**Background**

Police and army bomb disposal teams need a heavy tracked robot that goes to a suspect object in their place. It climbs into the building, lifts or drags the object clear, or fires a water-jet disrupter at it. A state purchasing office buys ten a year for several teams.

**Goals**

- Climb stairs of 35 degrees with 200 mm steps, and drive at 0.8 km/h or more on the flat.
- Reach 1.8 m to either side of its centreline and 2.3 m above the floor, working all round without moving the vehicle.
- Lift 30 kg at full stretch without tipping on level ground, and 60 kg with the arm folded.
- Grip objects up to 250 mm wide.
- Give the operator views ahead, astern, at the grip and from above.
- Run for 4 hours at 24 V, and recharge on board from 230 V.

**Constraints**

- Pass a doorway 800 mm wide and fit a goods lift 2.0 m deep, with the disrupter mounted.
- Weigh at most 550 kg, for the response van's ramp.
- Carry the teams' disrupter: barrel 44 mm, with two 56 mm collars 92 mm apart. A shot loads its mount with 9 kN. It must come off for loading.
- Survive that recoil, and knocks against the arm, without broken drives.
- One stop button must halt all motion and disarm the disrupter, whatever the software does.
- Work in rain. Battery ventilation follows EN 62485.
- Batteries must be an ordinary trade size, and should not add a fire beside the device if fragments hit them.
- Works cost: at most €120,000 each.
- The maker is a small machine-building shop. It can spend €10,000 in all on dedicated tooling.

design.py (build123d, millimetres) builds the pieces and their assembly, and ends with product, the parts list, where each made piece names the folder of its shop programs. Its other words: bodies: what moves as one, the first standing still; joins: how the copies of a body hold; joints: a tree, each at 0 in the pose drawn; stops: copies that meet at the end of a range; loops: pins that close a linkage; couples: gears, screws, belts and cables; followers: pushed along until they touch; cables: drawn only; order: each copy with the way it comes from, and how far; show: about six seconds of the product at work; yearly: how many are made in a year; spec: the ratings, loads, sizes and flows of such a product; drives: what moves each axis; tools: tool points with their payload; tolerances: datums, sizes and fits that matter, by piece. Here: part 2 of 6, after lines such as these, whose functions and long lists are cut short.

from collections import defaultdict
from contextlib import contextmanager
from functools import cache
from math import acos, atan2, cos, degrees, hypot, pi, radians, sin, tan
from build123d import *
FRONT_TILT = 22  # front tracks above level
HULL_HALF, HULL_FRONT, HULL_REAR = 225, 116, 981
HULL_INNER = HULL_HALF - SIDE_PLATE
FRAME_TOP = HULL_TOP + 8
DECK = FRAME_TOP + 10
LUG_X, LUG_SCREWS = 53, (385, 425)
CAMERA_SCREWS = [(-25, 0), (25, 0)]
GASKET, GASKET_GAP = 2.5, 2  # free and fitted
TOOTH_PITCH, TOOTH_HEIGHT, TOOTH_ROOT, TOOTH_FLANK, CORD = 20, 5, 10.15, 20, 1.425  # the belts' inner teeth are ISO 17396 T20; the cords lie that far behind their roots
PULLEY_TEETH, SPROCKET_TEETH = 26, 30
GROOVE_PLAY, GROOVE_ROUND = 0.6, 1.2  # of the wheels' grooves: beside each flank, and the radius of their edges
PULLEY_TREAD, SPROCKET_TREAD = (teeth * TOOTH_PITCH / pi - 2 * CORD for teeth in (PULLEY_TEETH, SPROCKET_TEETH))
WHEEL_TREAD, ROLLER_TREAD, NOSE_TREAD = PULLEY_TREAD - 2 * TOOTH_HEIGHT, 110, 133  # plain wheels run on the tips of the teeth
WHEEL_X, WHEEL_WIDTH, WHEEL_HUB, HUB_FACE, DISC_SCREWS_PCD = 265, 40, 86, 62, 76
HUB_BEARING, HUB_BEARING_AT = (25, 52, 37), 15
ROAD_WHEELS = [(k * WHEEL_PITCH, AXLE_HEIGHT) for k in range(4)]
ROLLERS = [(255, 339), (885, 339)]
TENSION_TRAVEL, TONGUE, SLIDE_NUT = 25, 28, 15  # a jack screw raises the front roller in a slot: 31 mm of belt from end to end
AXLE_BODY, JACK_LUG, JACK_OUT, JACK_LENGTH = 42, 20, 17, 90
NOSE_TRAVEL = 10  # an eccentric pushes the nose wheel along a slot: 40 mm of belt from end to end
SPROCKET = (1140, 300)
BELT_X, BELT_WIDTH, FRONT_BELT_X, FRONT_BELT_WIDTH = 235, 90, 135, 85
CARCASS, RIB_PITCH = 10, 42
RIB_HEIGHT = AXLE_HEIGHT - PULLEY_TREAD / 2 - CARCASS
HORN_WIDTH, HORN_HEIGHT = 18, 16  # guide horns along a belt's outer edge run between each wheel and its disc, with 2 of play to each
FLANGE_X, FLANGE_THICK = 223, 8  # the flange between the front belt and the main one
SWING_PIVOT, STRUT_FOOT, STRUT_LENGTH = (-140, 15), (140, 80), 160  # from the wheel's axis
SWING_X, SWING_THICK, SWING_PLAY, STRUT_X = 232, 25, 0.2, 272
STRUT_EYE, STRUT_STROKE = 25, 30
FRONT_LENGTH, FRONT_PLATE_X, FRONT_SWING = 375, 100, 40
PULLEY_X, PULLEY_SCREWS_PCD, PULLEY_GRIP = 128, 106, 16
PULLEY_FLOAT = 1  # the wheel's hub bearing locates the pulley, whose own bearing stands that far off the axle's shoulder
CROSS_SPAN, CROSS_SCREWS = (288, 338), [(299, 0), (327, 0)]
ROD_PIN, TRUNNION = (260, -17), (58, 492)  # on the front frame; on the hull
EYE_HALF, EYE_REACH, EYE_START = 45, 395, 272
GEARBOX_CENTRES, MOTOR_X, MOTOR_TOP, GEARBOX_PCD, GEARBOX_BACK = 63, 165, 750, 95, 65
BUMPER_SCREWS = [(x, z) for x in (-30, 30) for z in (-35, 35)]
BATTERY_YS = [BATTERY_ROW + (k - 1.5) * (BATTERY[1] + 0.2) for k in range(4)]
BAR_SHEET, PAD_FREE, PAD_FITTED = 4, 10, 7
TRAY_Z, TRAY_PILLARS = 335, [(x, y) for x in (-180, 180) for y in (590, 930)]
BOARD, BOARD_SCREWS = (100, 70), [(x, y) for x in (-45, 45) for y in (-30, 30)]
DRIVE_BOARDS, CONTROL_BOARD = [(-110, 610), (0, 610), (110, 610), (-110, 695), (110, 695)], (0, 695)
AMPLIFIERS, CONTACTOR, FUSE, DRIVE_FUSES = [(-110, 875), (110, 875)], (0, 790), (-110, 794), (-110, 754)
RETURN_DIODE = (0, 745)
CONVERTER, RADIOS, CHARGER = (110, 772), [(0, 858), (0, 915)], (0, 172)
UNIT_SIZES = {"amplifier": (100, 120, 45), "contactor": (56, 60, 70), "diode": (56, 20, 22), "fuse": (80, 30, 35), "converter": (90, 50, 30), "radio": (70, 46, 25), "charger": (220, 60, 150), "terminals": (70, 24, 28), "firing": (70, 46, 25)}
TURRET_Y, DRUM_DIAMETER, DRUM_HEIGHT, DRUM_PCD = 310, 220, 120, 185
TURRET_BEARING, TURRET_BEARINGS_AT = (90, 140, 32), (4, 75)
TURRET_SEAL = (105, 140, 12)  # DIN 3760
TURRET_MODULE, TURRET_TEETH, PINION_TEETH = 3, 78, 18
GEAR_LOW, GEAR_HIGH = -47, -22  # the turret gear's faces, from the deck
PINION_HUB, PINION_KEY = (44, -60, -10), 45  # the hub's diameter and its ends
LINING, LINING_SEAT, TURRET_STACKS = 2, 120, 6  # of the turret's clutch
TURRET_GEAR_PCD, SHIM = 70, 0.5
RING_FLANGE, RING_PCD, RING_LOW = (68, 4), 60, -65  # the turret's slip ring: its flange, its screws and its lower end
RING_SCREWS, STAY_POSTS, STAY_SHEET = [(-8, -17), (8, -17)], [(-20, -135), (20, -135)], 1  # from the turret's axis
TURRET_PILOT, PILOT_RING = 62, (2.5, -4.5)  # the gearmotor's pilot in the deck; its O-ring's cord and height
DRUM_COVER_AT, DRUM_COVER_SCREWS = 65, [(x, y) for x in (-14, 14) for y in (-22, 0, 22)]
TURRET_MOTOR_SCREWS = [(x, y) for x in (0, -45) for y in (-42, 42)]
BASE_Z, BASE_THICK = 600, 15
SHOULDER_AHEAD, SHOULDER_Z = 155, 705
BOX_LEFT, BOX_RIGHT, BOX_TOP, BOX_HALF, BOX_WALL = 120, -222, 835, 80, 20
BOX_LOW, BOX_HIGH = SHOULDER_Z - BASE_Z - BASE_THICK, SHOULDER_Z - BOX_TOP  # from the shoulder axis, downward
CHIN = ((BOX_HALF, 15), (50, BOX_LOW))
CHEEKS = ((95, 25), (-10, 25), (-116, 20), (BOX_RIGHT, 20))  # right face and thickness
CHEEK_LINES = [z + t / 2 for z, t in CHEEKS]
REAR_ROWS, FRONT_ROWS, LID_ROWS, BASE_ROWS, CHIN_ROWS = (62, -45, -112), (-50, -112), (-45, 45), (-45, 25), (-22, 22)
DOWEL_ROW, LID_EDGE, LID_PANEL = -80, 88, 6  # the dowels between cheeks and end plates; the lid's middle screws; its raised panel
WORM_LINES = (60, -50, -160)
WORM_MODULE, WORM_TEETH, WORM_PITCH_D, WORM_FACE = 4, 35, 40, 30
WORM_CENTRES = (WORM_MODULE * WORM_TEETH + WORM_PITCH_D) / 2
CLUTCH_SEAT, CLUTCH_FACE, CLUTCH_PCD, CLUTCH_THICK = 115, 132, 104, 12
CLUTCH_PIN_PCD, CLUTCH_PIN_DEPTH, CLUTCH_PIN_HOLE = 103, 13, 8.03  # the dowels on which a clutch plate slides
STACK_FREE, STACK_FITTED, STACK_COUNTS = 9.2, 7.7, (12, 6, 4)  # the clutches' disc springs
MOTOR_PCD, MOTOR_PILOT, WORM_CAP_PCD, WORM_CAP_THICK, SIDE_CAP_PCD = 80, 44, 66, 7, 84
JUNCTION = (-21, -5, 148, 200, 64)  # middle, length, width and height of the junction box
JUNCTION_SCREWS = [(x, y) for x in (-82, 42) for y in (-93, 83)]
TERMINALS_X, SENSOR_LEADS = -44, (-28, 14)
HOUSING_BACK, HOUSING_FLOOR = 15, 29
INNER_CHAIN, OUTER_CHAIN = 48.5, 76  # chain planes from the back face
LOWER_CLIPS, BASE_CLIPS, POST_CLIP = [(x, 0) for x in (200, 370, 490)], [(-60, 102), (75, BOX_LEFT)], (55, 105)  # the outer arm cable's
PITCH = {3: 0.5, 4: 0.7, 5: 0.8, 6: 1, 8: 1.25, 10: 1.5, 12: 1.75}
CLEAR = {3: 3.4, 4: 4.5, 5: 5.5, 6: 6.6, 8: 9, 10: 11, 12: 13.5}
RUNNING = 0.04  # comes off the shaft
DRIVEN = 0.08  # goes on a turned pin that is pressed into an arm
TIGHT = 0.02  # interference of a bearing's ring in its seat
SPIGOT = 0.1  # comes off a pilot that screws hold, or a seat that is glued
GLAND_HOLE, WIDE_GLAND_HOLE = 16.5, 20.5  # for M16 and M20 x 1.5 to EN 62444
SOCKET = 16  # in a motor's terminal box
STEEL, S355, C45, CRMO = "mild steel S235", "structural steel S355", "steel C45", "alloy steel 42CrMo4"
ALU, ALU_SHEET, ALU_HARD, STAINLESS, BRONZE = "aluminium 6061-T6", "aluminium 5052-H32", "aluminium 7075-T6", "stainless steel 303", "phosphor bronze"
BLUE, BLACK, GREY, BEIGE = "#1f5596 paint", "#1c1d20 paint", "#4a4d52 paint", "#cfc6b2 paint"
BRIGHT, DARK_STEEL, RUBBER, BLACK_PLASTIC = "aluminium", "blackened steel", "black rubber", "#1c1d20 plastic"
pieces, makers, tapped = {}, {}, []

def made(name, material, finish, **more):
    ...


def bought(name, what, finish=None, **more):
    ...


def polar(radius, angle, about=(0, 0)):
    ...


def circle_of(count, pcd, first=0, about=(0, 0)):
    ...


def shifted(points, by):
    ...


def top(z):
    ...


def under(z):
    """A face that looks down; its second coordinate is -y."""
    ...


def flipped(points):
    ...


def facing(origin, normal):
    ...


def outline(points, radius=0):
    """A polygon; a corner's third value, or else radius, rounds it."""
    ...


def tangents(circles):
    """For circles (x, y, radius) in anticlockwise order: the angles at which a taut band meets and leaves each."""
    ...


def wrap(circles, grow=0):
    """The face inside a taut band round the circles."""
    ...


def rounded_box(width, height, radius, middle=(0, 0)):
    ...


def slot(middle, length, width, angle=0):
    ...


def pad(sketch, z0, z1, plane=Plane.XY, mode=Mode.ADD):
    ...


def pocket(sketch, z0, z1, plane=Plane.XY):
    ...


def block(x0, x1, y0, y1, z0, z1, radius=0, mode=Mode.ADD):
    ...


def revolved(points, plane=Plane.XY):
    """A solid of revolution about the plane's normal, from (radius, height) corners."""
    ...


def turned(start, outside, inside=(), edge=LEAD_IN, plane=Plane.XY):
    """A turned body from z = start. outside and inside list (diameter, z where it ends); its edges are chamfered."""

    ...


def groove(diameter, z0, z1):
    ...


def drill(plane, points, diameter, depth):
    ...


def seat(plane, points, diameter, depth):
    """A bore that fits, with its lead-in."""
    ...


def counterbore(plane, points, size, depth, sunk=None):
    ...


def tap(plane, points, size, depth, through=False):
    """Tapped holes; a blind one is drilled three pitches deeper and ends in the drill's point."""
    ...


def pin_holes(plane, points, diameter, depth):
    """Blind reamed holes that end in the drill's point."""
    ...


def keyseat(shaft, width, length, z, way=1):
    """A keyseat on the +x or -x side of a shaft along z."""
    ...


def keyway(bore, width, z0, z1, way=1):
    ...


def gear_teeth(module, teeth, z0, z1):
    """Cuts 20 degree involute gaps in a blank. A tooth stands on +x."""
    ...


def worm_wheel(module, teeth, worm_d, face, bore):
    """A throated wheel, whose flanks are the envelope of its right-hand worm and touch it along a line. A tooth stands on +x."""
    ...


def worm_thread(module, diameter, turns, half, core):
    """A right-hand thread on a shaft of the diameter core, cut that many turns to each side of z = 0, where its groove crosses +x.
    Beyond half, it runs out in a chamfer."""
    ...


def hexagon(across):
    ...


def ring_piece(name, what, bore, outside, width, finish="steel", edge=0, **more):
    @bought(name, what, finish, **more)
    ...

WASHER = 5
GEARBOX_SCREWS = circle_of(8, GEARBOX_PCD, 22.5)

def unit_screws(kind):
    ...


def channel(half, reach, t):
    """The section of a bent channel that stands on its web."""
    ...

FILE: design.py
@bought("Battery pad", f"self-adhesive EPDM foam strip 40 x {PAD_FREE}", RUBBER, material="foam")
def make_battery_pad():
    with BuildPart() as part:
        block(-20, 20, BATTERY_YS[0] - 70, BATTERY_YS[3] + 70, -PAD_FREE, 0)
    return part.part


TRAY_UNITS = [*(("amplifier", p) for p in AMPLIFIERS), ("contactor", CONTACTOR), ("fuse", FUSE), ("fuse", DRIVE_FUSES), ("converter", CONVERTER), *(("radio", p) for p in RADIOS), ("diode", RETURN_DIODE)]
BOARD_POSTS = [p for at in (*DRIVE_BOARDS, CONTROL_BOARD) for p in shifted(BOARD_SCREWS, at)]


@made("Tray", ALU_SHEET, BRIGHT)
def make_tray():
    with BuildPart() as part:
        block(-195, 195, 565, 945, 0, 4, 10)
        drill(top(4), TRAY_PILLARS, CLEAR[8], 4)
        drill(top(4), BOARD_POSTS, 4.2, 4)
        tap(top(4), [p for kind, at in TRAY_UNITS for p in shifted(unit_screws(kind), at)], 4, 4, through=True)
    return part.part


def electric_unit(name, kind, what, finish, grams, fins=0):
    """A boxed unit with a screw lug at each end."""
    width, depth, height = UNIT_SIZES[kind]

    @bought(name, what, finish, grams=grams)
    def make():
        with BuildPart() as part:
            pad(rounded_box(width, depth, 3), 0, height)
            pad(rounded_box(width + 24, 20, 4), 0, 4)
            for k in range(fins):
                pocket(rounded_box(5, depth, 0, ((k - (fins - 1) / 2) * 10, 0)), height - 12, height)
            drill(top(4), unit_screws(kind), CLEAR[4], 4)
        return part.part

    return make


make_amplifier = electric_unit("Track amplifier", "amplifier", "four-quadrant DC servo amplifier 24 V 80 A peak, with CAN, and a brake output that has its own supply terminal", "aluminium", 1100, 9)
make_contactor = electric_unit("Contactor", "contactor", "DC contactor 24 V 200 A", BLACK_PLASTIC, 600)
make_return_diode = electric_unit("Return diode", "diode", "Schottky diode module 100 A 100 V on an insulated base", BLACK_PLASTIC, 90)
make_fuse = electric_unit("Fuse block", "fuse", "fuse block 32 V with minus busbar: 150 A drives, 40 A charger, 10 A converter, 15 A logic", "#c0281e plastic", 250)
make_drive_fuses = electric_unit("Drive fuses", "fuse", "fuse block 32 V with minus busbar: 60 A for each track amplifier; 20, 30, 10, 5 and 2 A for the drive boards", "#c0281e plastic", 200)
make_converter = electric_unit("Converter", "converter", "DC converter 24 V to 12 V 150 W with two fused outputs: 5 A hull, 2 A turret", "aluminium", 350, 7)
make_data_radio = electric_unit("Data radio", "radio", "radio modem 433 MHz 12 V 5 W", GREY, 250)
make_video_radio = electric_unit("Video radio", "radio", "video switch and transmitter 2.4 GHz 12 V 8 W", GREY, 250)
make_charger = electric_unit("Charger", "charger", "sealed battery charger 230 V to 24 V 30 A, with thermal cut-out", "aluminium", 3500, 19)
make_firing_unit = electric_unit("Firing unit", "firing", "sealed disrupter firing unit 24 V, CAN with 120 ohm terminator; without its supply, its isolated output is shorted and its charge drained", BLACK, 200)
make_terminals = electric_unit("Terminal block", "terminals", "plug-in terminal block, 10 ways 30 A, 40 signal ways and 2 video ways", "#3c8a4a plastic", 120)


def bare_board():
    with BuildPart() as part:
        pad(rounded_box(*BOARD, 0), 0, 1.6)
        drill(top(1.6), BOARD_SCREWS, 3.2, 1.6)
    return part.part


@made("Drive board", "FR4", "green")
def make_drive_board():
    return bare_board()


@made("Control board", "FR4", "green")
def make_control_board():
    return bare_board()


# ================================================================ running gear
HUB_SEAT_END = HUB_BEARING_AT + HUB_BEARING[2]
DISC_SCREWS = circle_of(6, DISC_SCREWS_PCD)
PULLEY_SCREWS = circle_of(4, PULLEY_SCREWS_PCD, 45)
MAIN_LOOP = [(*ROAD_WHEELS[0], PULLEY_TREAD / 2), (*ROAD_WHEELS[3], PULLEY_TREAD / 2), (*SPROCKET, SPROCKET_TREAD / 2), *((*at, ROLLER_TREAD / 2 + TOOTH_HEIGHT) for at in ROLLERS[::-1])]
FRONT_LOOP = [(0, 0, PULLEY_TREAD / 2), (FRONT_LENGTH, 0, NOSE_TREAD / 2 + TOOTH_HEIGHT)]
FIRST_TOOTH = 180 - FRONT_TILT  # where a tooth of each belt lies on the first wheels


def belt_places(loop, pitch, first):
    """Places round a belt's inside that are even along its cords: point, outward angle, and the wheel that it lies on. They begin at that angle on the first wheel."""
    angles, runs = tangents(loop), []
    for k, (c, (a, b)) in enumerate(zip(loop, angles)):
        after = loop[(k + 1) % len(loop)]
        runs += [(radians(b - a) * (c[2] + CORD), c, a, k), ((Vector(*polar(after[2], b, after)) - Vector(*polar(c[2], b, c))).length, c, b, None)]
    length = sum(run[0] for run in runs)
    count, found = round(length / pitch), []
    for n in range(count):
        s = (radians((first - angles[0][0]) % 360) * (loop[0][2] + CORD) + n * length / count) % length
        for size, c, a, wheel in runs:
            if s <= size:
                angle = a if wheel is None else a + degrees(s / (c[2] + CORD))
                found.append((polar(s * (wheel is None), a + 90, polar(c[2], angle, c)), angle, wheel))
                break
            s -= size
    return found


def tooth_half(depth):
    """Half the width of a belt's tooth, that far from its root."""
    return TOOTH_ROOT / 2 - depth * tan(radians(TOOTH_FLANK))


def belt(loop, first, width, horns_at):
    crest = CARCASS + RIB_HEIGHT
    rib = outline([(CARCASS - 3, -14), (crest - 4, -12), (crest, -8), (crest, 8), (crest - 4, 12), (CARCASS - 3, 14)])
    tooth = outline([(-depth, s * tooth_half(depth)) for depth, s in ((-1, -1), (-1, 1), (TOOTH_HEIGHT, 1), (TOOTH_HEIGHT, -1))])
    horn = outline([(2, -14), (2, 14), (-HORN_HEIGHT, 8), (-HORN_HEIGHT, -8)])
    ribs, teeth = ([Pos(*at) * Rot(0, 0, angle) for at, angle, _ in belt_places(loop, pitch, first)] for pitch in (RIB_PITCH, TOOTH_PITCH))
    with BuildSketch() as section:
        add(wrap(loop, CARCASS))
        add([at * rib for at in ribs])
        add(wrap(loop), mode=Mode.SUBTRACT)
        add([at * tooth for at in teeth])
    with BuildPart() as part:
        pad(section.sketch, 0, width)
        pad(Sketch([(at * horn).face() for at in ribs]), horns_at, horns_at + HORN_WIDTH)
    return part.part


def track_belt(loop, width):
    return f"endless steel-corded track belt T20, {len(belt_places(loop, TOOTH_PITCH, 180))} teeth, {width} wide, with cross ribs and guide horns"


@bought("Left belt", track_belt(MAIN_LOOP, BELT_WIDTH) + ", left", "#2b2826 rubber", material="rubber")
def make_left_belt():
    return belt(MAIN_LOOP, FIRST_TOOTH, BELT_WIDTH, BELT_WIDTH - HORN_WIDTH)


@bought("Right belt", track_belt(MAIN_LOOP, BELT_WIDTH) + ", right", "#2b2826 rubber", material="rubber")
def make_right_belt():
    return belt(MAIN_LOOP, FIRST_TOOTH, BELT_WIDTH, 0)


@bought("Front belt", track_belt(FRONT_LOOP, FRONT_BELT_WIDTH), "#2b2826 rubber", material="rubber")
def make_front_belt():
    return belt(FRONT_LOOP, 180, FRONT_BELT_WIDTH, FRONT_BELT_WIDTH - HORN_WIDTH)


def wheel_body(rim, start=0, behind=()):
    """Its outer face stops the belt's horns from running inward; the guide disc stops them from running outward."""
    turned(start, [*behind, (rim, WHEEL_WIDTH), (WHEEL_HUB, HUB_FACE)], [(45, HUB_BEARING_AT), (HUB_BEARING[1] - TIGHT, HUB_FACE)])
    tap(top(HUB_FACE), DISC_SCREWS, 6, 14)


def tooth_grooves(tread, count, z0, z1):
    """One lies on +x. Their straight flanks lie along those of the belt's teeth, over the teeth's whole height."""
    # below the teeth's tips the floor is round, for an 8 mm end mill
    lean = sin(radians(TOOTH_FLANK))
    radius = (tooth_half(TOOTH_HEIGHT) + GROOVE_PLAY) / cos(radians(TOOTH_FLANK))
    centre = tread / 2 - TOOTH_HEIGHT + radius * lean
    with BuildSketch() as gap:
        Circle(tread / 2)
        add(wrap([(centre, 0, radius), (centre + 10, 0, radius + 10 * lean)]), mode=Mode.SUBTRACT)
        fillet(gap.vertices().group_by(Axis.X)[-1], GROOVE_ROUND)
    mouth = (rounded_box(20, TOOTH_PITCH - 4, 0, (tread / 2, 0)) - gap.sketch).face()
    pocket(Sketch([Rot(0, 0, 360 * k / count) * mouth for k in range(count)]), z0, z1)


@made("Road wheel", ALU, BLUE)
def make_road_wheel():
    with BuildPart() as part:
        wheel_body(WHEEL_TREAD - 12.1)
    return part.part


@made("Tyre", "rubber NR", "#3a2f2b rubber")
def make_tyre():
    with BuildPart() as part:
        turned(0, [(WHEEL_TREAD, WHEEL_WIDTH)], [(WHEEL_TREAD - 12, WHEEL_WIDTH)], edge=0)
    return part.part


@made("Top roller", ALU, BLUE)
def make_top_roller():
    with BuildPart() as part:
        wheel_body(ROLLER_TREAD)
    return part.part


@made("Nose wheel", ALU, BLUE)
def make_nose_wheel():
    with BuildPart() as part:
        wheel_body(NOSE_TREAD)
    return part.part


FRONT_WHEEL_BACK = FLANGE_X + FLANGE_THICK - WHEEL_X
PULLEY_LENGTH, PULLEY_LAND = FLANGE_X - PULLEY_X, FRONT_BELT_X + FRONT_BELT_WIDTH - HORN_WIDTH - 2 - WHEEL_WIDTH - PULLEY_X
SPROCKET_LAND = WHEEL_X + WHEEL_WIDTH - BELT_X


@made("Front wheel", ALU, BLUE)
def make_front_wheel():
    back = FRONT_WHEEL_BACK
    with BuildPart() as part:
        wheel_body(PULLEY_TREAD, back - FLANGE_THICK - 5, [(60 - SPIGOT, back), (146, 0)])
        tooth_grooves(PULLEY_TREAD, PULLEY_TEETH, 0, WHEEL_WIDTH)
        counterbore(top(WHEEL_WIDTH), PULLEY_SCREWS, 8, WHEEL_WIDTH - back, WHEEL_WIDTH - back - PULLEY_GRIP)
    return part.part


@made("Belt flange", ALU, BLUE)
def make_belt_flange():
    """It is the front belt's guide disc at the pulley."""
    with BuildPart() as part:
        turned(0, [(180, FLANGE_THICK)], [(60.4, FLANGE_THICK)], edge=0)
        drill(top(FLANGE_THICK), PULLEY_SCREWS, CLEAR[8], FLANGE_THICK)
    return part.part


@made("Front pulley", ALU, BLUE)
def make_front_pulley():
    length, land = PULLEY_LENGTH, PULLEY_LAND
    with BuildPart() as part:
        turned(0, [(126, land), (PULLEY_TREAD, land + WHEEL_WIDTH), (126, length)], [(62 - TIGHT, 14), (54, length - 6), (60, length)])
        tooth_grooves(PULLEY_TREAD, PULLEY_TEETH, land, land + WHEEL_WIDTH)
        tap(top(length), PULLEY_SCREWS, 8, 18)
    return part.part


@made("Track sprocket", ALU_HARD, "#3a2f2b paint")
def make_track_sprocket():
    """Eleven teeth are in mesh: 1.3 MPa on their flanks at the peak torque."""
    with BuildPart() as part:
        turned(0, [(SPROCKET_TREAD, SPROCKET_LAND), (152, BELT_WIDTH)], [(30, 60), (134, BELT_WIDTH)])
        tooth_grooves(SPROCKET_TREAD, SPROCKET_TEETH, 0, SPROCKET_LAND)
        keyway(30, 8, 0, 60)
    return part.part


def guide_disc(diameter):
    with BuildPart() as part:
        turned(HUB_SEAT_END, [(HUB_BEARING[1] - SPIGOT, HUB_FACE), (diameter, HUB_FACE + 8)], [(44, HUB_FACE + 4), (96, HUB_FACE + 8)])
        drill(top(HUB_FACE + 4), DISC_SCREWS, CLEAR[6], 4)
    return part.part


@made("Wheel disc", ALU, BLUE)
def make_wheel_disc():
    return guide_disc(190)


@made("Nose disc", ALU, BLUE)
def make_nose_disc():
    return guide_disc(170)


@made("Roller disc", ALU, BLUE)
def make_roller_disc():
    return guide_disc(128)


@made("Hub cap", STAINLESS, "stainless steel")
def make_hub_cap():
    with BuildPart() as part:
        turned(0, [(35, 4), (40, 12)], [(CLEAR[10], 12)])
    return part.part


def axle(root, body, shoulder, journal, length):
    """z = 0 is the face of the plate or arm that carries it. It is screwed to a plate from behind, or pressed into an arm."""
    spigot = (20, 7) if root == "screwed" else (20 + DRIVEN, SWING_THICK)
    with BuildPart() as part:
        steps = [(body, shoulder - 3), (34, shoulder)] if body > 34 else [(body, shoulder)]
        turned(-spigot[1], [(spigot[0], 0), *steps, (journal, shoulder + length)])
        tap(top(shoulder + length), [(0, 0)], 10, 16)
        if root == "screwed":
            tap(under(-spigot[1]), [(0, 0)], 12, 20)
    return part.part


@made("Stub axle", C45, "zinc steel")
def make_stub_axle():
    return axle("screwed", AXLE_BODY, WHEEL_X + HUB_BEARING_AT - HULL_HALF, HUB_BEARING[0], HUB_BEARING[2] - 0.5)


@made("Tension axle", C45, "zinc steel")
def make_tension_axle():
    """One screw from outside clamps the roller's bearing, this axle and the slide nut to the hull."""
    shoulder = WHEEL_X + HUB_BEARING_AT - HULL_HALF
    end = shoulder + HUB_BEARING[2] - 0.5
    with BuildPart() as part:
        turned(-4, [(20, 0), (AXLE_BODY, shoulder - 3), (34, shoulder), (HUB_BEARING[0], end)], [(CLEAR[12], end)])
    return part.part


@made("Slide nut", C45, "zinc steel")
def make_slide_nut():
    """It covers the slot at every setting, and its tongue keeps it from turning."""
    with BuildPart() as part:
        pad(rounded_box(36, TONGUE + 4 * TENSION_TRAVEL + 8, 6), -SLIDE_NUT, 0)
        pad(slot((0, 0), TONGUE, 20, 90), 0, 3)
        tap(top(3), [(0, 0)], 12, SLIDE_NUT + 3, through=True)
    return part.part


@made("Swing axle", C45, "zinc steel")
def make_swing_axle():
    return axle("pressed", AXLE_BODY, WHEEL_X + HUB_BEARING_AT - SWING_X - SWING_THICK, HUB_BEARING[0], HUB_BEARING[2] - 0.5)


@made("Swing pin", C45, "zinc steel")
def make_swing_pin():
    with BuildPart() as part:
        end = SWING_X - HULL_HALF + SWING_THICK + SWING_PLAY
        turned(-7, [(20, 0), (42, SWING_X - HULL_HALF), (25 - RUNNING, end)], [(CLEAR[10], end)])
    return part.part


@made("Upper strut pin", C45, "zinc steel")
def make_upper_strut_pin():
    return axle("screwed", 32, STRUT_X - HULL_HALF, 20 - RUNNING, STRUT_EYE + SWING_PLAY)


@made("Lower strut pin", C45, "zinc steel")
def make_lower_strut_pin():
    return axle("pressed", 32, STRUT_X - SWING_X - SWING_THICK, 20 - RUNNING, STRUT_EYE + SWING_PLAY)


@made("Swing arm", ALU_HARD, BLUE)
def make_swing_arm():
    with BuildPart() as part:
        pad(wrap([(*SWING_PIVOT, 26), (0, 0, 30), (*STRUT_FOOT, 22)]), 0, SWING_THICK)
        seat(top(SWING_THICK), [SWING_PIVOT], 28, SWING_THICK)
        seat(top(SWING_THICK), [(0, 0), STRUT_FOOT], 20, SWING_THICK)
    return part.part


STRUT = f"spring strut {STRUT_LENGTH} mm between eyes, stroke {STRUT_STROKE} between its own stops, preload 0.4 kN, 3 kN closed"


@bought("Strut", STRUT, "#3a322e paint", grams=550)
def make_strut():
    line = facing((0, 0, STRUT_EYE / 2), (0, 1, 0))
    with BuildPart() as part:
        turned(0, [(36, STRUT_EYE)], plane=Plane((0, STRUT_LENGTH, 0)))
        turned(58, [(48, STRUT_LENGTH - 24), (20, STRUT_LENGTH - 12)], [(42.1, 100 + STRUT_STROKE), (0, STRUT_LENGTH - 12)], edge=1, plane=line)
        drill(top(STRUT_EYE), [(0, STRUT_LENGTH)], 20, STRUT_EYE)
    return part.part


@bought("Strut rod", STRUT, "#3a322e paint", grams=350)
def make_strut_rod():
    with BuildPart() as part:
        turned(0, [(36, STRUT_EYE)])
        turned(12, [(20, 26), (42, 100)], edge=2, plane=facing((0, 0, STRUT_EYE / 2), (0, 1, 0)))
        drill(top(STRUT_EYE), [(0, 0)], 20, STRUT_EYE)
    return part.part


@made("Pivot axle", CRMO, "zinc steel")
def make_pivot_axle():
    seat_start = WHEEL_X + HUB_BEARING_AT
    end, shoulder = seat_start + HUB_BEARING[2] - 0.5, PULLEY_X - PULLEY_FLOAT
    with BuildPart() as part:
        turned(-end, [(25, -seat_start), (33, -PULLEY_X - 16), (35, -shoulder), (40 - RUNNING, shoulder), (35, PULLEY_X + 16), (33, seat_start), (25, end)])
        tap(top(end), [(0, 0)], 10, 16)
        tap(under(-end), [(0, 0)], 10, 16)
    return part.part


# The track drive's gearbox and shaft have the sprocket's axis as z, pointing outward; y is up, and z = 0 lies on the hull side's inner face.
def track_drive(hand):
    return f"DC motor 24 V 900 W with helical-bevel gearbox 110:1, spring brake and encoder, {hand} hand"


def track_gearbox(hand, s):
    @bought(f"{hand.title()} gearbox", track_drive(hand), "#a8a49c paint", grams=9000)
    def make():
        line = MOTOR_X - HULL_INNER
        with BuildPart() as part:
            pad(outline([(s * x, y, r) for x, y, r in ((-115, -70, 20), (GEARBOX_BACK, -70, 8), (GEARBOX_BACK, 78, 8), (-115, 78, 4))]), 2 * line, 0)
            turned(78, [(96, 124), (136, 136)], plane=facing((-s * GEARBOX_CENTRES, 0, line), (0, 1, 0)))
            turned(2 * line - 8, [(84, 2 * line)], edge=2)
            drill(top(0), [(0, 0)], 40.1, 90)
            tap(top(0), GEARBOX_SCREWS, 8, 16)
            for x, y in BUMPER_SCREWS:
                tap(facing((s * GEARBOX_BACK, y, line + x), (s, 0, 0)), [(0, 0)], 8, 14)
        return part.part

    return make


def track_motor(hand):
    @bought(f"{hand.title()} motor", track_drive(hand), "#16294a paint", grams=16000)
    def make():
        length = MOTOR_TOP - SPROCKET[1] - 136
        with BuildPart() as part:
            turned(0, [(132, 215), (140, length)], [(0, length - 3), (122, length)], edge=3)
            for k in range(-2, 3):
                pocket(slot((0, 18 * k), 96 - 10 * k * k, 7), length - 5, length)  # hood grille
            block(-92, -60, -28, 28, 70, 140, 5)  # terminal box
            turned(66, [(10, 92)], plane=facing((0, 0, 250), (-1, 0, 0)))  # brake release
        return part.part

    return make


def track_shaft(hand):
    @bought(f"{hand.title()} gearbox shaft", track_drive(hand), "steel", material="steel")
    def make():
        shoulder = BELT_X - HULL_INNER
        with BuildPart() as part:
            turned(-89.9, [(40, shoulder), (30 - RUNNING / 2, shoulder + 59.5)])
            keyseat(30, 8, 50, shoulder + 30)
            tap(top(shoulder + 59.5), [(0, 0)], 10, 18)
        return part.part

    return make


make_left_gearbox, make_right_gearbox = track_gearbox("left", 1), track_gearbox("right", -1)
make_left_motor, make_right_motor = track_motor("left"), track_motor("right")
make_left_gearbox_shaft, make_right_gearbox_shaft = track_shaft("left"), track_shaft("right")


@made("Cross bar", ALU, BLACK)
def make_cross_bar():
    a, b = MOTOR_X - 48, MOTOR_X + 48
    half = [(a, -30, 6), (a, -55, 6), (b, -55, 6), (b, 55, 6), (a, 55, 6), (a, 30, 6)]
    with BuildPart() as part:
        pad(outline(half + [(-x, y, r) for x, y, r in half[::-1]]), 0, 10)
        drill(top(10), [p for s in (-1, 1) for p in shifted(BUMPER_SCREWS, (s * MOTOR_X, 0))], CLEAR[8], 10)
        drill(top(10), CAMERA_SCREWS, CLEAR[5], 10)
        drill(top(10), [(0, 0)], 12, 10)
    return part.part


@made("Bumper", S355, BLUE)
def make_bumper():
    with BuildPart() as part:
        pad(channel(82, 55, 4), -48, 48, Plane.YZ)
        drill(top(4), BUMPER_SCREWS, CLEAR[8], 4)
    return part.part


# The front frame's pieces have x along the frame, y down and z to the robot's left.
@made("Front plate", ALU, BLUE)
def make_front_plate():
    with BuildPart() as part:
        pad(wrap([(0, 0, 40), (FRONT_LENGTH, 0, 34)]), -10, 10)
        seat(top(10), [(0, 0)], 44, 20)
        pocket(slot((FRONT_LENGTH, 0), 20 + 2 * NOSE_TRAVEL, 20.3), -10, 10)  # the nose wheel slides in it to tension the belt
        pocket(slot((165, 0), 170, 26), -10, 10)
        drill(top(10), CROSS_SCREWS, CLEAR[10], 20)
    return part.part


@made("Tension cam", S355, "zinc steel")
def make_tension_cam():
    """It bears on the cross member and is turned with a pin spanner; the nose axle's screw then clamps it."""
    radius = FRONT_LENGTH - CROSS_SPAN[1]
    with BuildPart() as part:
        turned(0, [(2 * radius, WASHER)], edge=0, plane=Plane((0, NOSE_TRAVEL, 0)))
        drill(top(WASHER), [(0, 0)], 13, WASHER)
        drill(top(WASHER), circle_of(2, 50, 0, (0, NOSE_TRAVEL)), 7, WASHER)
    return part.part


@made("Cross member", ALU, BLUE)
def make_cross_member():
    (x0, x1), lug, half = CROSS_SPAN, ROD_PIN[0] - 19, FRONT_PLATE_X
    side = [(x1, half), (x0, half), (x0, 26, 7), (lug, 26, 3), (lug, 11, 3), (x0, 11, 7)]
    with BuildPart() as part:
        pad(outline(side + [(p[0], -p[1], *p[2:]) for p in side[::-1]]), -13, 35, Plane.XZ)
        drill(top(26), [ROD_PIN], 16, 52)
        for s in (-1, 1):
            drill(facing((x1, -7, s * EYE_HALF), (1, 0, 0)), [(0, 0)], 12.5, x1 - x0)
            for x, y in CROSS_SCREWS:
                tap(facing((x, y, s * half), (0, 0, s)), [(0, 0)], 10, 23)
    return part.part


@made("Towing eye", CRMO, "zinc steel")
def make_towing_eye():
    half = EYE_HALF
    with BuildPart() as part:
        with BuildLine() as path:
            Line((EYE_START, -half), (EYE_REACH, -half))
            ThreePointArc((EYE_REACH, -half), (EYE_REACH + half, 0), (EYE_REACH, half))
            Line((EYE_REACH, half), (EYE_START, half))
        with BuildSketch(facing((EYE_START, -half, 0), (1, 0, 0))):
            Circle(6)
        sweep(path=path.line)
    return part.part


def headed_pin(diameter, grip):
    """The head stands on z = 0; beyond the grip lies a DIN 6799 groove."""
    slot_d, thick = {10: (8, 1), 16: (12, 1.3)}[diameter]
    with BuildPart() as part:
        turned(-grip - thick - 3, [(diameter - RUNNING, 0), (diameter + 6, 3)])
        groove(slot_d, -grip - thick - 0.1, -grip)
    return part.part


@made("Rod pin", CRMO, "zinc steel")
def make_rod_pin():
    return headed_pin(16, 52.2)


ACTUATOR = "two-stage telescopic screw actuator 24 V 6 kN, stroke 290, self-locking, with potentiometer and end switches"
ROD_LENGTH = 358


@bought("Actuator case", ACTUATOR, BEIGE, grams=4000)
def make_actuator_case():
    """z runs from the trunnions, which lie on x, toward the rod's eye."""
    with BuildPart() as part:
        block(-40, 40, -34, 34, -42, 45, 8)
        block(-31, 31, -31, 31, 45, 205, 3)
        turned(-LUG_X - 13, [(16 - RUNNING, -41), (26, 41), (16 - RUNNING, LUG_X + 13)], plane=Plane.YZ)
        drill(top(205), [(0, 0)], 28.1, 243)
    return part.part


@bought("Actuator nose", ACTUATOR, BLACK, grams=450)
def make_actuator_nose():
    with BuildPart() as part:
        block(-32, 32, -32, 32, 205, 245, 6)
        turned(245, [(42, 280)], edge=2)
        drill(top(280), [(0, 0)], 28.1, 75)
    return part.part


@bought("Actuator rod", ACTUATOR, "chrome", grams=1200)
def make_actuator_rod():
    with BuildPart() as part:
        turned(-ROD_LENGTH, [(28, -32), (18, -10)])
        turned(-10.8, [(34, 10.8)], edge=2, plane=Plane.YZ)
        drill(Plane.YZ.offset(11), [(0, 0)], 16, 22)
    return part.part


# ================================================================ turret
SPINDLE_TOP = BASE_Z - DECK
SPINDLE_SCREWS = [polar(72, 60 + 48 * k) for k in range(6)]
GEAR_SCREWS, GEAR_DOWELS = circle_of(8, TURRET_GEAR_PCD), circle_of(4, TURRET_GEAR_PCD, 22.5)
DRUM_SIDE = Plane((DRUM_DIAMETER / 2, 0, DRUM_COVER_AT), x_dir=(0, 1, 0), z_dir=(1, 0, 0))


@made("Turret drum", ALU, BLACK)
def make_turret_drum():
    (_, bore, width), (low, high) = TURRET_BEARING, TURRET_BEARINGS_AT
    with BuildPart() as part:
        turned(0, [(DRUM_DIAMETER, DRUM_HEIGHT)], [(bore - TIGHT, low + width), (bore - 12, high), (bore - TIGHT, DRUM_HEIGHT)])
        tap(under(0), circle_of(8, DRUM_PCD, 22.5), 10, 23)
        pin_holes(under(0), circle_of(2, DRUM_PCD), 8, 15)
        tap(DRUM_SIDE, DRUM_COVER_SCREWS, 4, 12)
        drill(DRUM_SIDE, [(0, 0)], 7, DRUM_DIAMETER / 4)  # grease way to the bearings
    return part.part


@made("Drum cover", "PA12", BLACK_PLASTIC)
def make_drum_cover():
    """It lies on the drum's side, over the grease way."""
    with BuildPart() as part:
        pad(rounded_box(46, 62, 5), -3, 3)
        with Locations((0, 0, -DRUM_DIAMETER / 2)):
            Cylinder(DRUM_DIAMETER / 2, 70, rotation=(90, 0, 0), mode=Mode.SUBTRACT)
        drill(top(3), DRUM_COVER_SCREWS, CLEAR[4], 6)
    return part.part


make_turret_seal = ring_piece("Turret seal", "radial lip seal DIN 3760 A {} x {} x {}, NBR".format(*TURRET_SEAL), *TURRET_SEAL, RUBBER, material="rubber")


@made("Turret spindle", C45, DARK_STEEL)
def make_turret_spindle():
    (journal, _, width), (low, high) = TURRET_BEARING, TURRET_BEARINGS_AT
    with BuildPart() as part:
        turned(low + SHIM, [(journal + TIGHT, high + width), (TURRET_SEAL[0], DRUM_HEIGHT + 2), (170, SPINDLE_TOP), (70 - RUNNING, SPINDLE_TOP + 5)], [(50, SPINDLE_TOP + 5)])
        tap(top(SPINDLE_TOP), SPINDLE_SCREWS, 10, SPINDLE_TOP - DRUM_HEIGHT - 2, through=True)
        tap(under(low + SHIM), GEAR_SCREWS, 8, 16)
        pin_holes(under(low + SHIM), flipped(GEAR_DOWELS), 8, 12)
        tap(top(SPINDLE_TOP + 5), circle_of(3, RING_PCD), 4, 10)
    return part.part


@made("Preload shim", "stainless steel 304", "stainless steel")  # chosen to preload the taper bearings
def make_preload_shim():
    with BuildPart() as part:
        turned(0, [(88, SHIM)], [(52, SHIM)], edge=0)
        drill(top(SHIM), GEAR_SCREWS + GEAR_DOWELS, CLEAR[8], SHIM)
    return part.part


CLUTCH_SCREWS, CLUTCH_PINS = circle_of(12, CLUTCH_PCD, 15), circle_of(4, CLUTCH_PIN_PCD)
GEAR_WEB = GEAR_LOW + 13
TURRET_HUB_LOW = GEAR_WEB - LINING + 0.5


def clutch_screws(stacks):
    return CLUTCH_SCREWS[::len(CLUTCH_SCREWS) // stacks]


def clutch_holes(z, stacks):
    """In the hub's face at that height: the screws press the clutch plate, and the dowels turn it."""
    tap(under(z), flipped(clutch_screws(stacks)), 6, 17)
    pin_holes(under(z), CLUTCH_PINS, 8, CLUTCH_PIN_DEPTH)

@made("Turret hub", C45, "steel")
def make_turret_hub():
    """Six stacks of disc springs pinch the gear between two linings. It slips at 670 N m, when the arm catches on something."""
    face, flange = TURRET_BEARINGS_AT[0], GEAR_HIGH + LINING
    with BuildPart() as part:
        turned(TURRET_HUB_LOW, [(CLUTCH_SEAT - SPIGOT, flange), (CLUTCH_FACE, flange + 10), (104, face)], [(50, face)])
        drill(top(face), GEAR_SCREWS, CLEAR[8], face - TURRET_HUB_LOW)
        drill(top(face), GEAR_DOWELS, 8, face - TURRET_HUB_LOW)
        clutch_holes(TURRET_HUB_LOW, TURRET_STACKS)
    return part.part


@made("Clutch lining", BRONZE, "bronze")
def make_clutch_lining():
    """Its flange stands on z = 0; its sleeve centres the turret gear."""
    with BuildPart() as part:
        turned(0.5 - (GEAR_HIGH - GEAR_WEB) / 2, [(LINING_SEAT - RUNNING, 0), (CLUTCH_FACE, LINING)], [(CLUTCH_SEAT, LINING)], edge=0.3)
    return part.part


@made("Turret gear", C45, "steel")
def make_turret_gear():
    with BuildPart() as part:
        turned(GEAR_LOW, [(TURRET_MODULE * (TURRET_TEETH + 2), GEAR_HIGH)], [(190, GEAR_WEB), (LINING_SEAT, GEAR_HIGH)])
        gear_teeth(TURRET_MODULE, TURRET_TEETH, GEAR_LOW, GEAR_HIGH)
    return part.part


@made("Turret pinion", CRMO, "steel")
def make_turret_pinion():
    """Its key bears 110 MPa when the clutch slips."""
    hub, low, high = PINION_HUB
    with BuildPart() as part:
        turned(low, [(hub, GEAR_LOW - 1), (TURRET_MODULE * (PINION_TEETH + 2), GEAR_HIGH + 1), (hub, high)], [(25, high)])
        gear_teeth(TURRET_MODULE, PINION_TEETH, GEAR_LOW - 1, GEAR_HIGH + 1)
        keyway(25, 8, low, high)
    return part.part


make_pinion_washer = ring_piece("Washer M6", "shaft end washer 6.4 x 32 x 3", 6.4, 32, 3, "stainless steel", material="steel")
TURRET_DRIVE = "DC motor 24 V 150 W with worm gearbox 350:1 (90 N m, 180 for a moment), brake and encoder"


@bought("Turret motor", TURRET_DRIVE, "#c9c9c6 paint", grams=5200)
def make_turret_motor():
    line = facing((-45, 0, 58), (0, 1, 0))
    with BuildPart() as part:
        block(-72, 31, -52, 52, 0, 88, 10)
        turned(52, [(70, 62), (62, 165), (72, 205)], edge=2, plane=line)
        turned(-82, [(36, -52)], plane=line)
        block(-70, -20, -128, -82, 34, 82, 5)  # encoder housing
        block(-15, 20, 150, 200, 36, 80, 4)  # terminal box
        drill(facing((6, 200, 58), (0, 1, 0)), [(0, 0)], SOCKET, 3)
        drill(line.offset(205), [(0, 0)], 22, 4)
        cord, z = PILOT_RING
        turned(-9, [(TURRET_PILOT - RUNNING, z - 0.68 * cord), (TURRET_PILOT - 1.6 * cord, z + 0.68 * cord), (TURRET_PILOT - RUNNING, 0)], edge=0)
        drill(under(-9), [(0, 0)], 30.1, 79)
        counterbore(top(88), TURRET_MOTOR_SCREWS, 6, 88, 7)
    return part.part


@bought("Pilot O-ring", "O-ring 57 x 2.5, NBR", RUBBER, material="rubber")
def make_pilot_ring():
    cord, z = PILOT_RING
    with BuildPart() as part:
        with Locations((0, 0, z)):
            Torus(TURRET_PILOT / 2 - 0.4 * cord, cord / 2)
    return part.part


@bought("Turret motor shaft", TURRET_DRIVE, "steel", grams=400)
def make_turret_motor_shaft():
    _, low, high = PINION_HUB
    with BuildPart() as part:
        turned(low + 0.5, [(25 - RUNNING / 2, high), (30, 69.9)])
        keyseat(25, 8, PINION_KEY, (low + high) / 2)
        tap(under(low + 0.5), [(0, 0)], 6, 15)
    return part.part


TURRET_RING = "slip ring 48 x 208, 6 ways 20 A, 4 ways 5 A, 40 ways 2 A and 2 video ways, with absolute encoder 12 V, CAN"


@bought("Turret slip ring", TURRET_RING, DARK_STEEL, grams=650)
def make_turret_slip_ring():
    """It hangs in the spindle's bore, and turns with it."""
    (flange, thick), face = RING_FLANGE, SPINDLE_TOP + 5
    with BuildPart() as part:
        turned(TURRET_HUB_LOW, [(48, face), (flange, face + thick)], [(24.1, 40), (30.1, 60), (0, face + thick)])
        drill(top(face + thick), circle_of(3, RING_PCD), CLEAR[4], thick)
    return part.part


@bought("Turret ring core", TURRET_RING, BLACK_PLASTIC, grams=250)
def make_turret_ring_core():
    with BuildPart() as part:
        turned(RING_LOW, [(46, TURRET_HUB_LOW - 0.1), (24, 40.1), (30, 59.9)])
        tap(under(RING_LOW), flipped(RING_SCREWS), 4, 10)
    return part.part


@made("Ring stay", "stainless steel 304", "stainless steel")
def make_ring_stay():
    """It keeps the slip ring's core from turning, and is thin enough to leave its bearings unloaded."""
    with BuildPart() as part:
        pad(outline([(x + 7 * s, y + dy) for (x, y), s, dy in zip(STAY_POSTS + RING_SCREWS[::-1], (-1, 1, 1, -1), (-7, -7, 5, 5))], 4), -STAY_SHEET, 0)
        drill(top(0), STAY_POSTS, CLEAR[5], STAY_SHEET)
        drill(top(0), RING_SCREWS, CLEAR[4], STAY_SHEET)
    return part.part


STAY_POST = FRAME_TOP - DECK - RING_LOW


@bought("Stay post", f"hexagon spacer M5 x {STAY_POST}, male and female", "stainless steel", material="steel")
def make_stay_post():
    with BuildPart() as part:
        pad(hexagon(8), 0, STAY_POST)
        turned(STAY_POST, [(5, STAY_POST + 8)], edge=0.4)
        tap(under(0), [(0, 0)], 5, 10)
        tapped.append({"male": True, "d": 5, "pitch": PITCH[5], "from": [0, 0, STAY_POST], "to": [0, 0, STAY_POST + 8]})
    return part.part


BASE_SCREWS = [(SHOULDER_AHEAD + x, line) for x in BASE_ROWS for line in CHEEK_LINES]
SENSORS = [(SHOULDER_AHEAD, line + 23) for line in WORM_LINES]
SENSOR_SCREWS = [(-18, 0), (18, 0)]
BOX_REAR = SHOULDER_AHEAD - BOX_HALF - BOX_WALL


@made("Base plate", ALU_HARD, BLACK)
def make_base_plate():
    face, front = top(BASE_THICK), SHOULDER_AHEAD + CHIN[1][0]
    with BuildPart() as part:
        pad(outline([(front, BOX_LEFT), (front, BOX_RIGHT), (BOX_REAR, BOX_RIGHT), (BOX_REAR, -112, 12), (-102, -112, 24), (-102, 102, 24), (BOX_REAR - 25, 102, 12), (BOX_REAR, BOX_LEFT)]), 0, BASE_THICK)
        seat(face, [(0, 0)], 70, BASE_THICK)
        counterbore(face, SPINDLE_SCREWS, 10, BASE_THICK, 7)
        drill(face, BASE_SCREWS, CLEAR[8], BASE_THICK)
        tap(face, JUNCTION_SCREWS + [p for at in SENSORS for p in shifted(SENSOR_SCREWS, at)] + [(TERMINALS_X, x) for x, _ in unit_screws("terminals")], 4, 10)
        for x, y in BASE_CLIPS:
            tap(facing((x, y, BASE_THICK / 2), (0, 1, 0)), [(0, 0)], 4, 8)
    return part.part


JUNCTION_OUTLETS, SIDE_OUTLET_Z, REAR_OUTLET = [(-60, line) for line in (60, -20, -70)], 34, (25, 19)
JUNCTION_REAR = Plane((JUNCTION[0] - JUNCTION[2] / 2, *REAR_OUTLET), x_dir=(0, 1, 0), z_dir=(-1, 0, 0))


@made("Junction box", "PA12", BLACK_PLASTIC)
def make_junction_box():
    x, y, length, width, height = JUNCTION
    with BuildPart() as part:
        pad(rounded_box(length, width, 14, (x, y)), 0, height)
        fillet(part.edges().group_by(Axis.Z)[-1], 6)
        pocket(rounded_box(length - 6, width - 6, 11, (x, y)), 0, height - 3)
        for at in JUNCTION_SCREWS:
            turned(0, [(20, height - 3)], edge=0, plane=Plane((*at, 0)))
        counterbore(top(height), JUNCTION_SCREWS, 4, height, height - 8)
        drill(top(height), JUNCTION_OUTLETS, GLAND_HOLE, 3)
        drill(facing((0, y - width / 2, SIDE_OUTLET_Z), (0, -1, 0)), [(0, 0)], GLAND_HOLE, 3)
        drill(JUNCTION_REAR, [(0, 0)], WIDE_GLAND_HOLE, 3)
        drill(facing((x + length / 2, SENSOR_LEADS[0], SENSOR_LEADS[1] - GASKET_GAP), (1, 0, 0)), [(0, 0)], 13, 3)
    return part.part


@made("Junction gasket", "rubber EPDM", RUBBER)
def make_junction_gasket():
    x, y, length, width, _ = JUNCTION
    with BuildPart() as part:
        pad(rounded_box(length, width, 14, (x, y)), 0, GASKET)
        pocket(rounded_box(length - 16, width - 16, 6, (x, y)), 0, GASKET)
        for at in JUNCTION_SCREWS:
            turned(0, [(20, GASKET)], edge=0, plane=Plane((*at, 0)))
        drill(top(GASKET), JUNCTION_SCREWS, CLEAR[4], GASKET)
    return part.part


@made("Lead gasket", "rubber EPDM", RUBBER)  # round the sensor leads, between junction box and motor plate
def make_lead_gasket():
    with BuildPart() as part:
        turned(0, [(22, GASKET)], [(13, GASKET)], edge=0)
    return part.part


# The box's pieces have x ahead, y down and z to the turret's left, from the shoulder axis.
def chin_plane(z):
    (x0, y0), (x1, y1) = CHIN
    return Plane(((x0 + x1) / 2, (y0 + y1) / 2, z), x_dir=(x1 - x0, y1 - y0, 0), z_dir=(y1 - y0, x0 - x1, 0))


def cheek(number, bearing_size, width, from_left=False):
    thick = CHEEKS[number][1]
    middle = thick / 2
    with BuildPart() as part:
        pad(outline([(-BOX_HALF, BOX_LOW), (-BOX_HALF, BOX_HIGH), (BOX_HALF, BOX_HIGH), *CHIN]), 0, thick)
        seat(top(thick) if from_left else under(0), [(0, 0)], bearing_size - TIGHT, width)
        drill(top(thick), [(0, 0)], bearing_size - 8, thick)
        if number in (1, 2):
            drill(top(thick), [(-58, 76)], 13, thick)  # sensor leads
            pocket(rounded_box(90, 36, 12, (0, -85)), 0, thick)
        if number == 3:
            tap(under(0), circle_of(4, SIDE_CAP_PCD, 45), 5, 11)
        for y in REAR_ROWS:
            tap(facing((-BOX_HALF, y, middle), (-1, 0, 0)), [(0, 0)], 8, 16)
        for y in FRONT_ROWS:
            tap(facing((BOX_HALF, y, middle), (1, 0, 0)), [(0, 0)], 8, 16)
        for s in (-1, 1):
            pin_holes(facing((s * BOX_HALF, DOWEL_ROW, middle), (s, 0, 0)), [(0, 0)], 8, 13)
        for x in BASE_ROWS:
            tap(facing((x, BOX_LOW, middle), (0, 1, 0)), [(0, 0)], 8, 17)
        if number in (0, 3):
            for x in LID_ROWS:
                tap(facing((x, BOX_HIGH, middle), (0, -1, 0)), [(0, 0)], 5, 10)
        else:
            tap(chin_plane(middle), [(x, 0) for x in CHIN_ROWS], 5, 10)
    return part.part


SHOULDER_BEARING, OUTER_BEARING, MIDDLE_BEARING, INNER_BEARING = (80, 125, 22), (70, 110, 20), (45, 75, 16), (25, 47, 12)


@made("Left cheek", ALU, BLACK)
def make_left_cheek():
    return cheek(0, *SHOULDER_BEARING[1:], from_left=True)


@made("First bulkhead", ALU, BLACK)
def make_first_bulkhead():
    return cheek(1, *OUTER_BEARING[1:])


@made("Second bulkhead", ALU, BLACK)
def make_second_bulkhead():
    return cheek(2, *MIDDLE_BEARING[1:])


@made("Right cheek", ALU, BLACK)
def make_right_cheek():
    return cheek(3, *INNER_BEARING[1:])


# The end plates have x to the turret's left, y up from the shoulder axis, and z ahead.
WORM_SEATS = [(line, WORM_CENTRES) for line in WORM_LINES]
# A matched pair of bearings in the face plate locates each worm both ways; at the motor's end it floats in a roller bearing
WORM_BEARING, PAIR_AT, PAIR_BOSS, PAIR_SHOULDER = (25, 52, 15), 60, 66, 5
PAIR_END = PAIR_AT + 2 * WORM_BEARING[2]
RING_KEEPERS = [p for at in WORM_SEATS for p in circle_of(2, 62, 120, at)]  # two washers hold each roller bearing's outer ring in its seat
REAR_SCREWS = [(line, -y) for line in CHEEK_LINES for y in REAR_ROWS]
FRONT_SCREWS = [(line, -y) for line in CHEEK_LINES for y in FRONT_ROWS]
BOX_DOWELS = [(line, -DOWEL_ROW) for line in CHEEK_LINES]  # they line up the four shaft bearings and set the worms' centres
BOX_MIDDLE = (BOX_LEFT + BOX_RIGHT) / 2


@made("Motor plate", ALU, BLACK)
def make_motor_plate():
    with BuildPart() as part:
        block(BOX_RIGHT, BOX_LEFT, -BOX_LOW, -BOX_HIGH, 0, BOX_WALL)
        seat(top(BOX_WALL), WORM_SEATS, WORM_BEARING[1] - TIGHT, WORM_BEARING[2])
        tap(top(BOX_WALL), RING_KEEPERS, 5, 10)
        drill(top(BOX_WALL), WORM_SEATS, MOTOR_PILOT, BOX_WALL)
        pin_holes(top(BOX_WALL), BOX_DOWELS, 8, 13)
        tap(facing((BOX_MIDDLE, -BOX_HIGH, BOX_WALL + BOX_HALF - LID_EDGE), (0, 1, 0)), [(0, 0)], 5, 8)
        counterbore(under(0), flipped(REAR_SCREWS), 8, BOX_WALL)
        drill(under(0), [(SENSOR_LEADS[0], BOX_LOW - SENSOR_LEADS[1])], 13, BOX_WALL)
        tap(under(0), flipped([p for at in WORM_SEATS for p in circle_of(4, MOTOR_PCD, 45, at)]), 5, 12)
    return part.part


@made("Face plate", ALU, BLACK)
def make_face_plate():
    face, floor = top(BOX_WALL), PAIR_AT - BOX_HALF
    with BuildPart() as part:
        block(BOX_RIGHT, BOX_LEFT, -CHIN[0][1], -BOX_HIGH, 0, BOX_WALL)
        for at in WORM_SEATS:
            turned(floor - PAIR_SHOULDER, [(PAIR_BOSS, 0)], edge=0, plane=Plane((*at, 0)))
        seat(face, WORM_SEATS, WORM_BEARING[1], BOX_WALL - floor)
        drill(top(floor), WORM_SEATS, 44, PAIR_SHOULDER)
        counterbore(face, FRONT_SCREWS, 8, BOX_WALL)
        pin_holes(under(0), flipped(BOX_DOWELS), 8, 13)
        tap(facing((BOX_MIDDLE, -BOX_HIGH, LID_EDGE - BOX_HALF), (0, 1, 0)), [(0, 0)], 5, 8)
        tap(face, [p for at in WORM_SEATS for p in circle_of(6, WORM_CAP_PCD, 0, at)], 5, 11)
    return part.part


CHIN_SCREWS = [(x, line) for x in CHIN_ROWS for line in CHEEK_LINES[1:3]]
BOX_LID_SCREWS = [(x, CHEEK_LINES[k]) for x in LID_ROWS for k in (0, 3)]
LID_EDGE_SCREWS = [(s * LID_EDGE, BOX_MIDDLE) for s in (-1, 1)]


@made("Chin plate", ALU, BLACK)
def make_chin_plate():
    with BuildPart() as part:
        block(-40, 40, BOX_RIGHT, BOX_LEFT, 0, 8, 1)
        drill(top(8), CHIN_SCREWS, CLEAR[5], 8)
    return part.part


@made("Box lid", ALU, "#3b4048 paint")
def make_box_lid():
    with BuildPart() as part:
        block(-LID_EDGE - 8, LID_EDGE + 8, BOX_RIGHT + 3, BOX_LEFT - 3, 0, 8, 4)
        block(8 - LID_EDGE, LID_EDGE - 8, CHEEK_LINES[3] + 8, CHEEK_LINES[0] - 8, 8, 8 + LID_PANEL, 4)
        drill(top(8), BOX_LID_SCREWS + LID_EDGE_SCREWS, CLEAR[5], 8)
    return part.part


@made("Worm cap", ALU, BLACK)
def make_worm_cap():
    with BuildPart() as part:
        turned(PAIR_END + SHIM - BOX_HALF - BOX_WALL, [(WORM_BEARING[1] - SPIGOT, 0), (78, WORM_CAP_THICK)], [(44, WORM_CAP_THICK - 3), (0, WORM_CAP_THICK)])
        drill(top(WORM_CAP_THICK), circle_of(6, WORM_CAP_PCD), CLEAR[5], WORM_CAP_THICK)
    return part.part


@made("Worm shim", "stainless steel 304", "stainless steel")  # chosen so that the cap nips the pair's outer rings by 0.02 to 0.05
def make_worm_shim():
    with BuildPart() as part:
        turned(0, [(WORM_BEARING[1] - 0.5, SHIM)], [(44, SHIM)], edge=0)
    return part.part


@made("Side cap", ALU, GREY)
def make_side_cap():
    with BuildPart() as part:
        turned(0, [(100, 5), (68, 20)], [(56, 14), (GLAND_HOLE, 20)])
        drill(top(5), circle_of(4, SIDE_CAP_PCD, 45), CLEAR[5], 5)
    return part.part


WORM_TURNS, WORM_HALF, TANG = 3, 24, (10, 14)


@made("Worm", CRMO, "steel")
def make_worm():
    end, root = BOX_HALF + WORM_BEARING[2] - 0.5, WORM_PITCH_D - 2.5 * WORM_MODULE - 0.5
    journal = WORM_BEARING[0] + 0.011  # k5
    with BuildPart() as part:
        turned(-end, [(journal, -BOX_HALF), (root, PAIR_AT), (journal, PAIR_END - 0.5)])
        tap(top(PAIR_END - 0.5), [(0, 0)], 12, 23)
        block(-15, 15, -TANG[0] / 2, TANG[0] / 2, -end, TANG[1] - end - 1, mode=Mode.SUBTRACT)
        worm_thread(WORM_MODULE, WORM_PITCH_D, WORM_TURNS, WORM_HALF, root)
    return part.part


def catalogue_wheel(module, teeth, worm_d, bore):
    return f"throated worm wheel DIN 3976, module {module}, {teeth} teeth, for a {worm_d} mm single-start worm, aluminium bronze CuAl10Ni, bore {bore}"


# The shoulder's flanks carry 400 MPa with 30 kg at full stretch and 600 when its clutch slips; this bronze bears 660.
@bought("Worm wheel", catalogue_wheel(WORM_MODULE, WORM_TEETH, WORM_PITCH_D, CLUTCH_SEAT), "bronze", material="bronze")
def make_worm_wheel():
    with BuildPart() as part:
        worm_wheel(WORM_MODULE, WORM_TEETH, WORM_PITCH_D, WORM_FACE, CLUTCH_SEAT)
    return part.part


HUBS = ((75, 14, 86, 82), (50, 10, 64, 55), (28, 8, 38, 33))  # bore, two keys, and the diameters of the tail and of its nose
HUB_END, HUB_KEY = -50, (63, -4)  # from the worm: the nose, and the keys' length and middle


@bought("Disc springs", f"four conical springs DIN 6796, 7.4 x 17 x 1.75, in series: free {STACK_FREE}, 9 kN at {STACK_FITTED}", DARK_STEEL, material="spring steel")
def make_disc_springs():
    high, rise = STACK_FITTED / 4, STACK_FITTED / 4 - 1.75
    disc = [(3.7, 0), (4.9, 0), (8.5, rise), (8.5, high), (7.3, high), (3.7, high - rise)]
    with BuildPart() as part:
        for k in range(4):
            add(revolved([(r, k * high + (high - z if k % 2 else z)) for r, z in disc]))
    return part.part


def clutch_hub(number):
    """Disc springs pinch the bronze wheel between its flange and the clutch plate, so that it slips under a blast or a recoil.
    In grease (friction 0.1), twelve, six and four stacks set the torques at which they slip. Each is 1.5 mm short of free, so
    0.05 mm of bedding, wear or cold costs 3% of the setting. With the box's lid off, a spanner reaches the screws."""
    bore, width, tail, nose = HUBS[number]
    half = WORM_FACE / 2
    with BuildPart() as part:
        turned(HUB_END, [(nose, HUB_END + 2), (tail, 1 - half - CLUTCH_THICK), (90 - RUNNING, 0.5 - half), (CLUTCH_SEAT - SPIGOT, half), (CLUTCH_FACE, half + 4), (126 - SPIGOT, half + 12), (bore + 14, 30)], [(bore, 30)])
        for way in (-1, 1):
            keyway(bore, width, HUB_END, 30, way)
        clutch_holes(0.5 - half, STACK_COUNTS[number])
    return part.part


@made("Shoulder hub", C45, "steel")
def make_shoulder_hub():
    return clutch_hub(0)


@made("Elbow hub", C45, "steel")
def make_elbow_hub():
    return clutch_hub(1)


@made("Wrist hub", C45, "steel")
def make_wrist_hub():
    return clutch_hub(2)


@made("Clutch plate", CRMO, "steel")
def make_clutch_plate():
    """It slides on the hub's four dowels, which take its half of the torque: 3.2 kN each at the shoulder."""
    with BuildPart() as part:
        turned(0, [(CLUTCH_FACE, CLUTCH_THICK)], [(91, CLUTCH_THICK)])
        drill(top(CLUTCH_THICK), CLUTCH_SCREWS, CLEAR[6], CLUTCH_THICK)
        drill(top(CLUTCH_THICK), CLUTCH_PINS, CLUTCH_PIN_HOLE, CLUTCH_THICK)
    return part.part


make_angle_ring = ring_piece("Angle ring", "absolute magnetic scale ring 126 x 132 x 8", 126, 132, 8, DARK_STEEL, material="steel")


@bought("Angle sensor", "absolute magnetic read head 12 V, CAN, with two end-position outputs", BLACK_PLASTIC, grams=40)
def make_angle_sensor():
    with BuildPart() as part:
        pad(rounded_box(46, 12, 2), 0, 5)
        pad(rounded_box(24, 12, 2), 5, 23)
        drill(top(5), SENSOR_SCREWS, CLEAR[4], 5)
    return part.part


def arm_drive(axis, watts, ratio, head, length):
    """A planetary gearmotor in five parts; z runs back from the face that bears on the motor plate."""
    what = f"DC motor 24 V {watts} W with planetary gearhead {ratio}:1, brake and encoder"
    gear_end, motor_end = round(length * 0.45), length - 85

    @bought(f"{axis} gearhead", what, "#d5d5d2 paint", grams=head * 35)
    def gearhead():
        with BuildPart() as part:
            turned(-4, [(MOTOR_PILOT - RUNNING, 0), (90, 8), (head, 40), (head - 4, gear_end - 30), (head, gear_end)], [(22.1, 20), (30.1, 30), (0, gear_end)], edge=0.9)
            drill(top(8), circle_of(4, MOTOR_PCD, 45), CLEAR[5], 8)
        return part.part

    @bought(f"{axis} motor", what, "#202226 paint", grams=watts * 6)
    def motor():
        with BuildPart() as part:
            turned(gear_end, [(head - 10, motor_end)])
        return part.part

    @bought(f"{axis} brake", what, BEIGE if axis == "Elbow" else "#d5d5d2 paint", grams=700)
    def brake():
        with BuildPart() as part:
            if axis == "Elbow":
                block(-34, 34, -36, 36, motor_end, length, 8)
                block(-64, 64, -20, 20, motor_end + 8, motor_end + 58, 6)
            else:
                turned(motor_end, [(head + 8, length)], [(0, length - 4), (22, length)], edge=3)
            block(-26, 26, -66, -24, length - 62, length - 6, 4)  # terminal box
            drill(top(length - 6), [(0, -53)], SOCKET, 3)
        return part.part

    @bought(f"{axis} motor shaft", what, "steel", grams=150)
    def shaft():
        back = WORM_BEARING[2] - BOX_WALL
        with BuildPart() as part:
            turned(back + 0.5, [(22, 20.1), (30, 29.9)])
            block(-9.5, 9.5, (SPIGOT - TANG[0]) / 2, (TANG[0] - SPIGOT) / 2, back - TANG[1] + 1.5, back + 1)
        return part.part

    @bought(f"{axis} ring gear", what, "#202226 paint", material="steel")
    def band():
        with BuildPart() as part:
            turned(40, [(head - 1, gear_end - 30)], [(head - 4, gear_end - 30)], edge=0)
        return part.part

    return gearhead, motor, brake, shaft, band


ARM_DRIVES = [arm_drive("Shoulder", 250, 100, 70, 320), arm_drive("Elbow", 200, 70, 70, 325), arm_drive("Wrist", 150, 42, 60, 255)]

# ================================================================ shafts and chains
SPROCKET_TOOTH = 11.1
LARGE_HUB = (HOUSING_FLOOR - INNER_CHAIN, 13)  # the sprockets' faces, from the chain's plane
SMALL_HUB = (-SPROCKET_TOOTH / 2, 23.5)
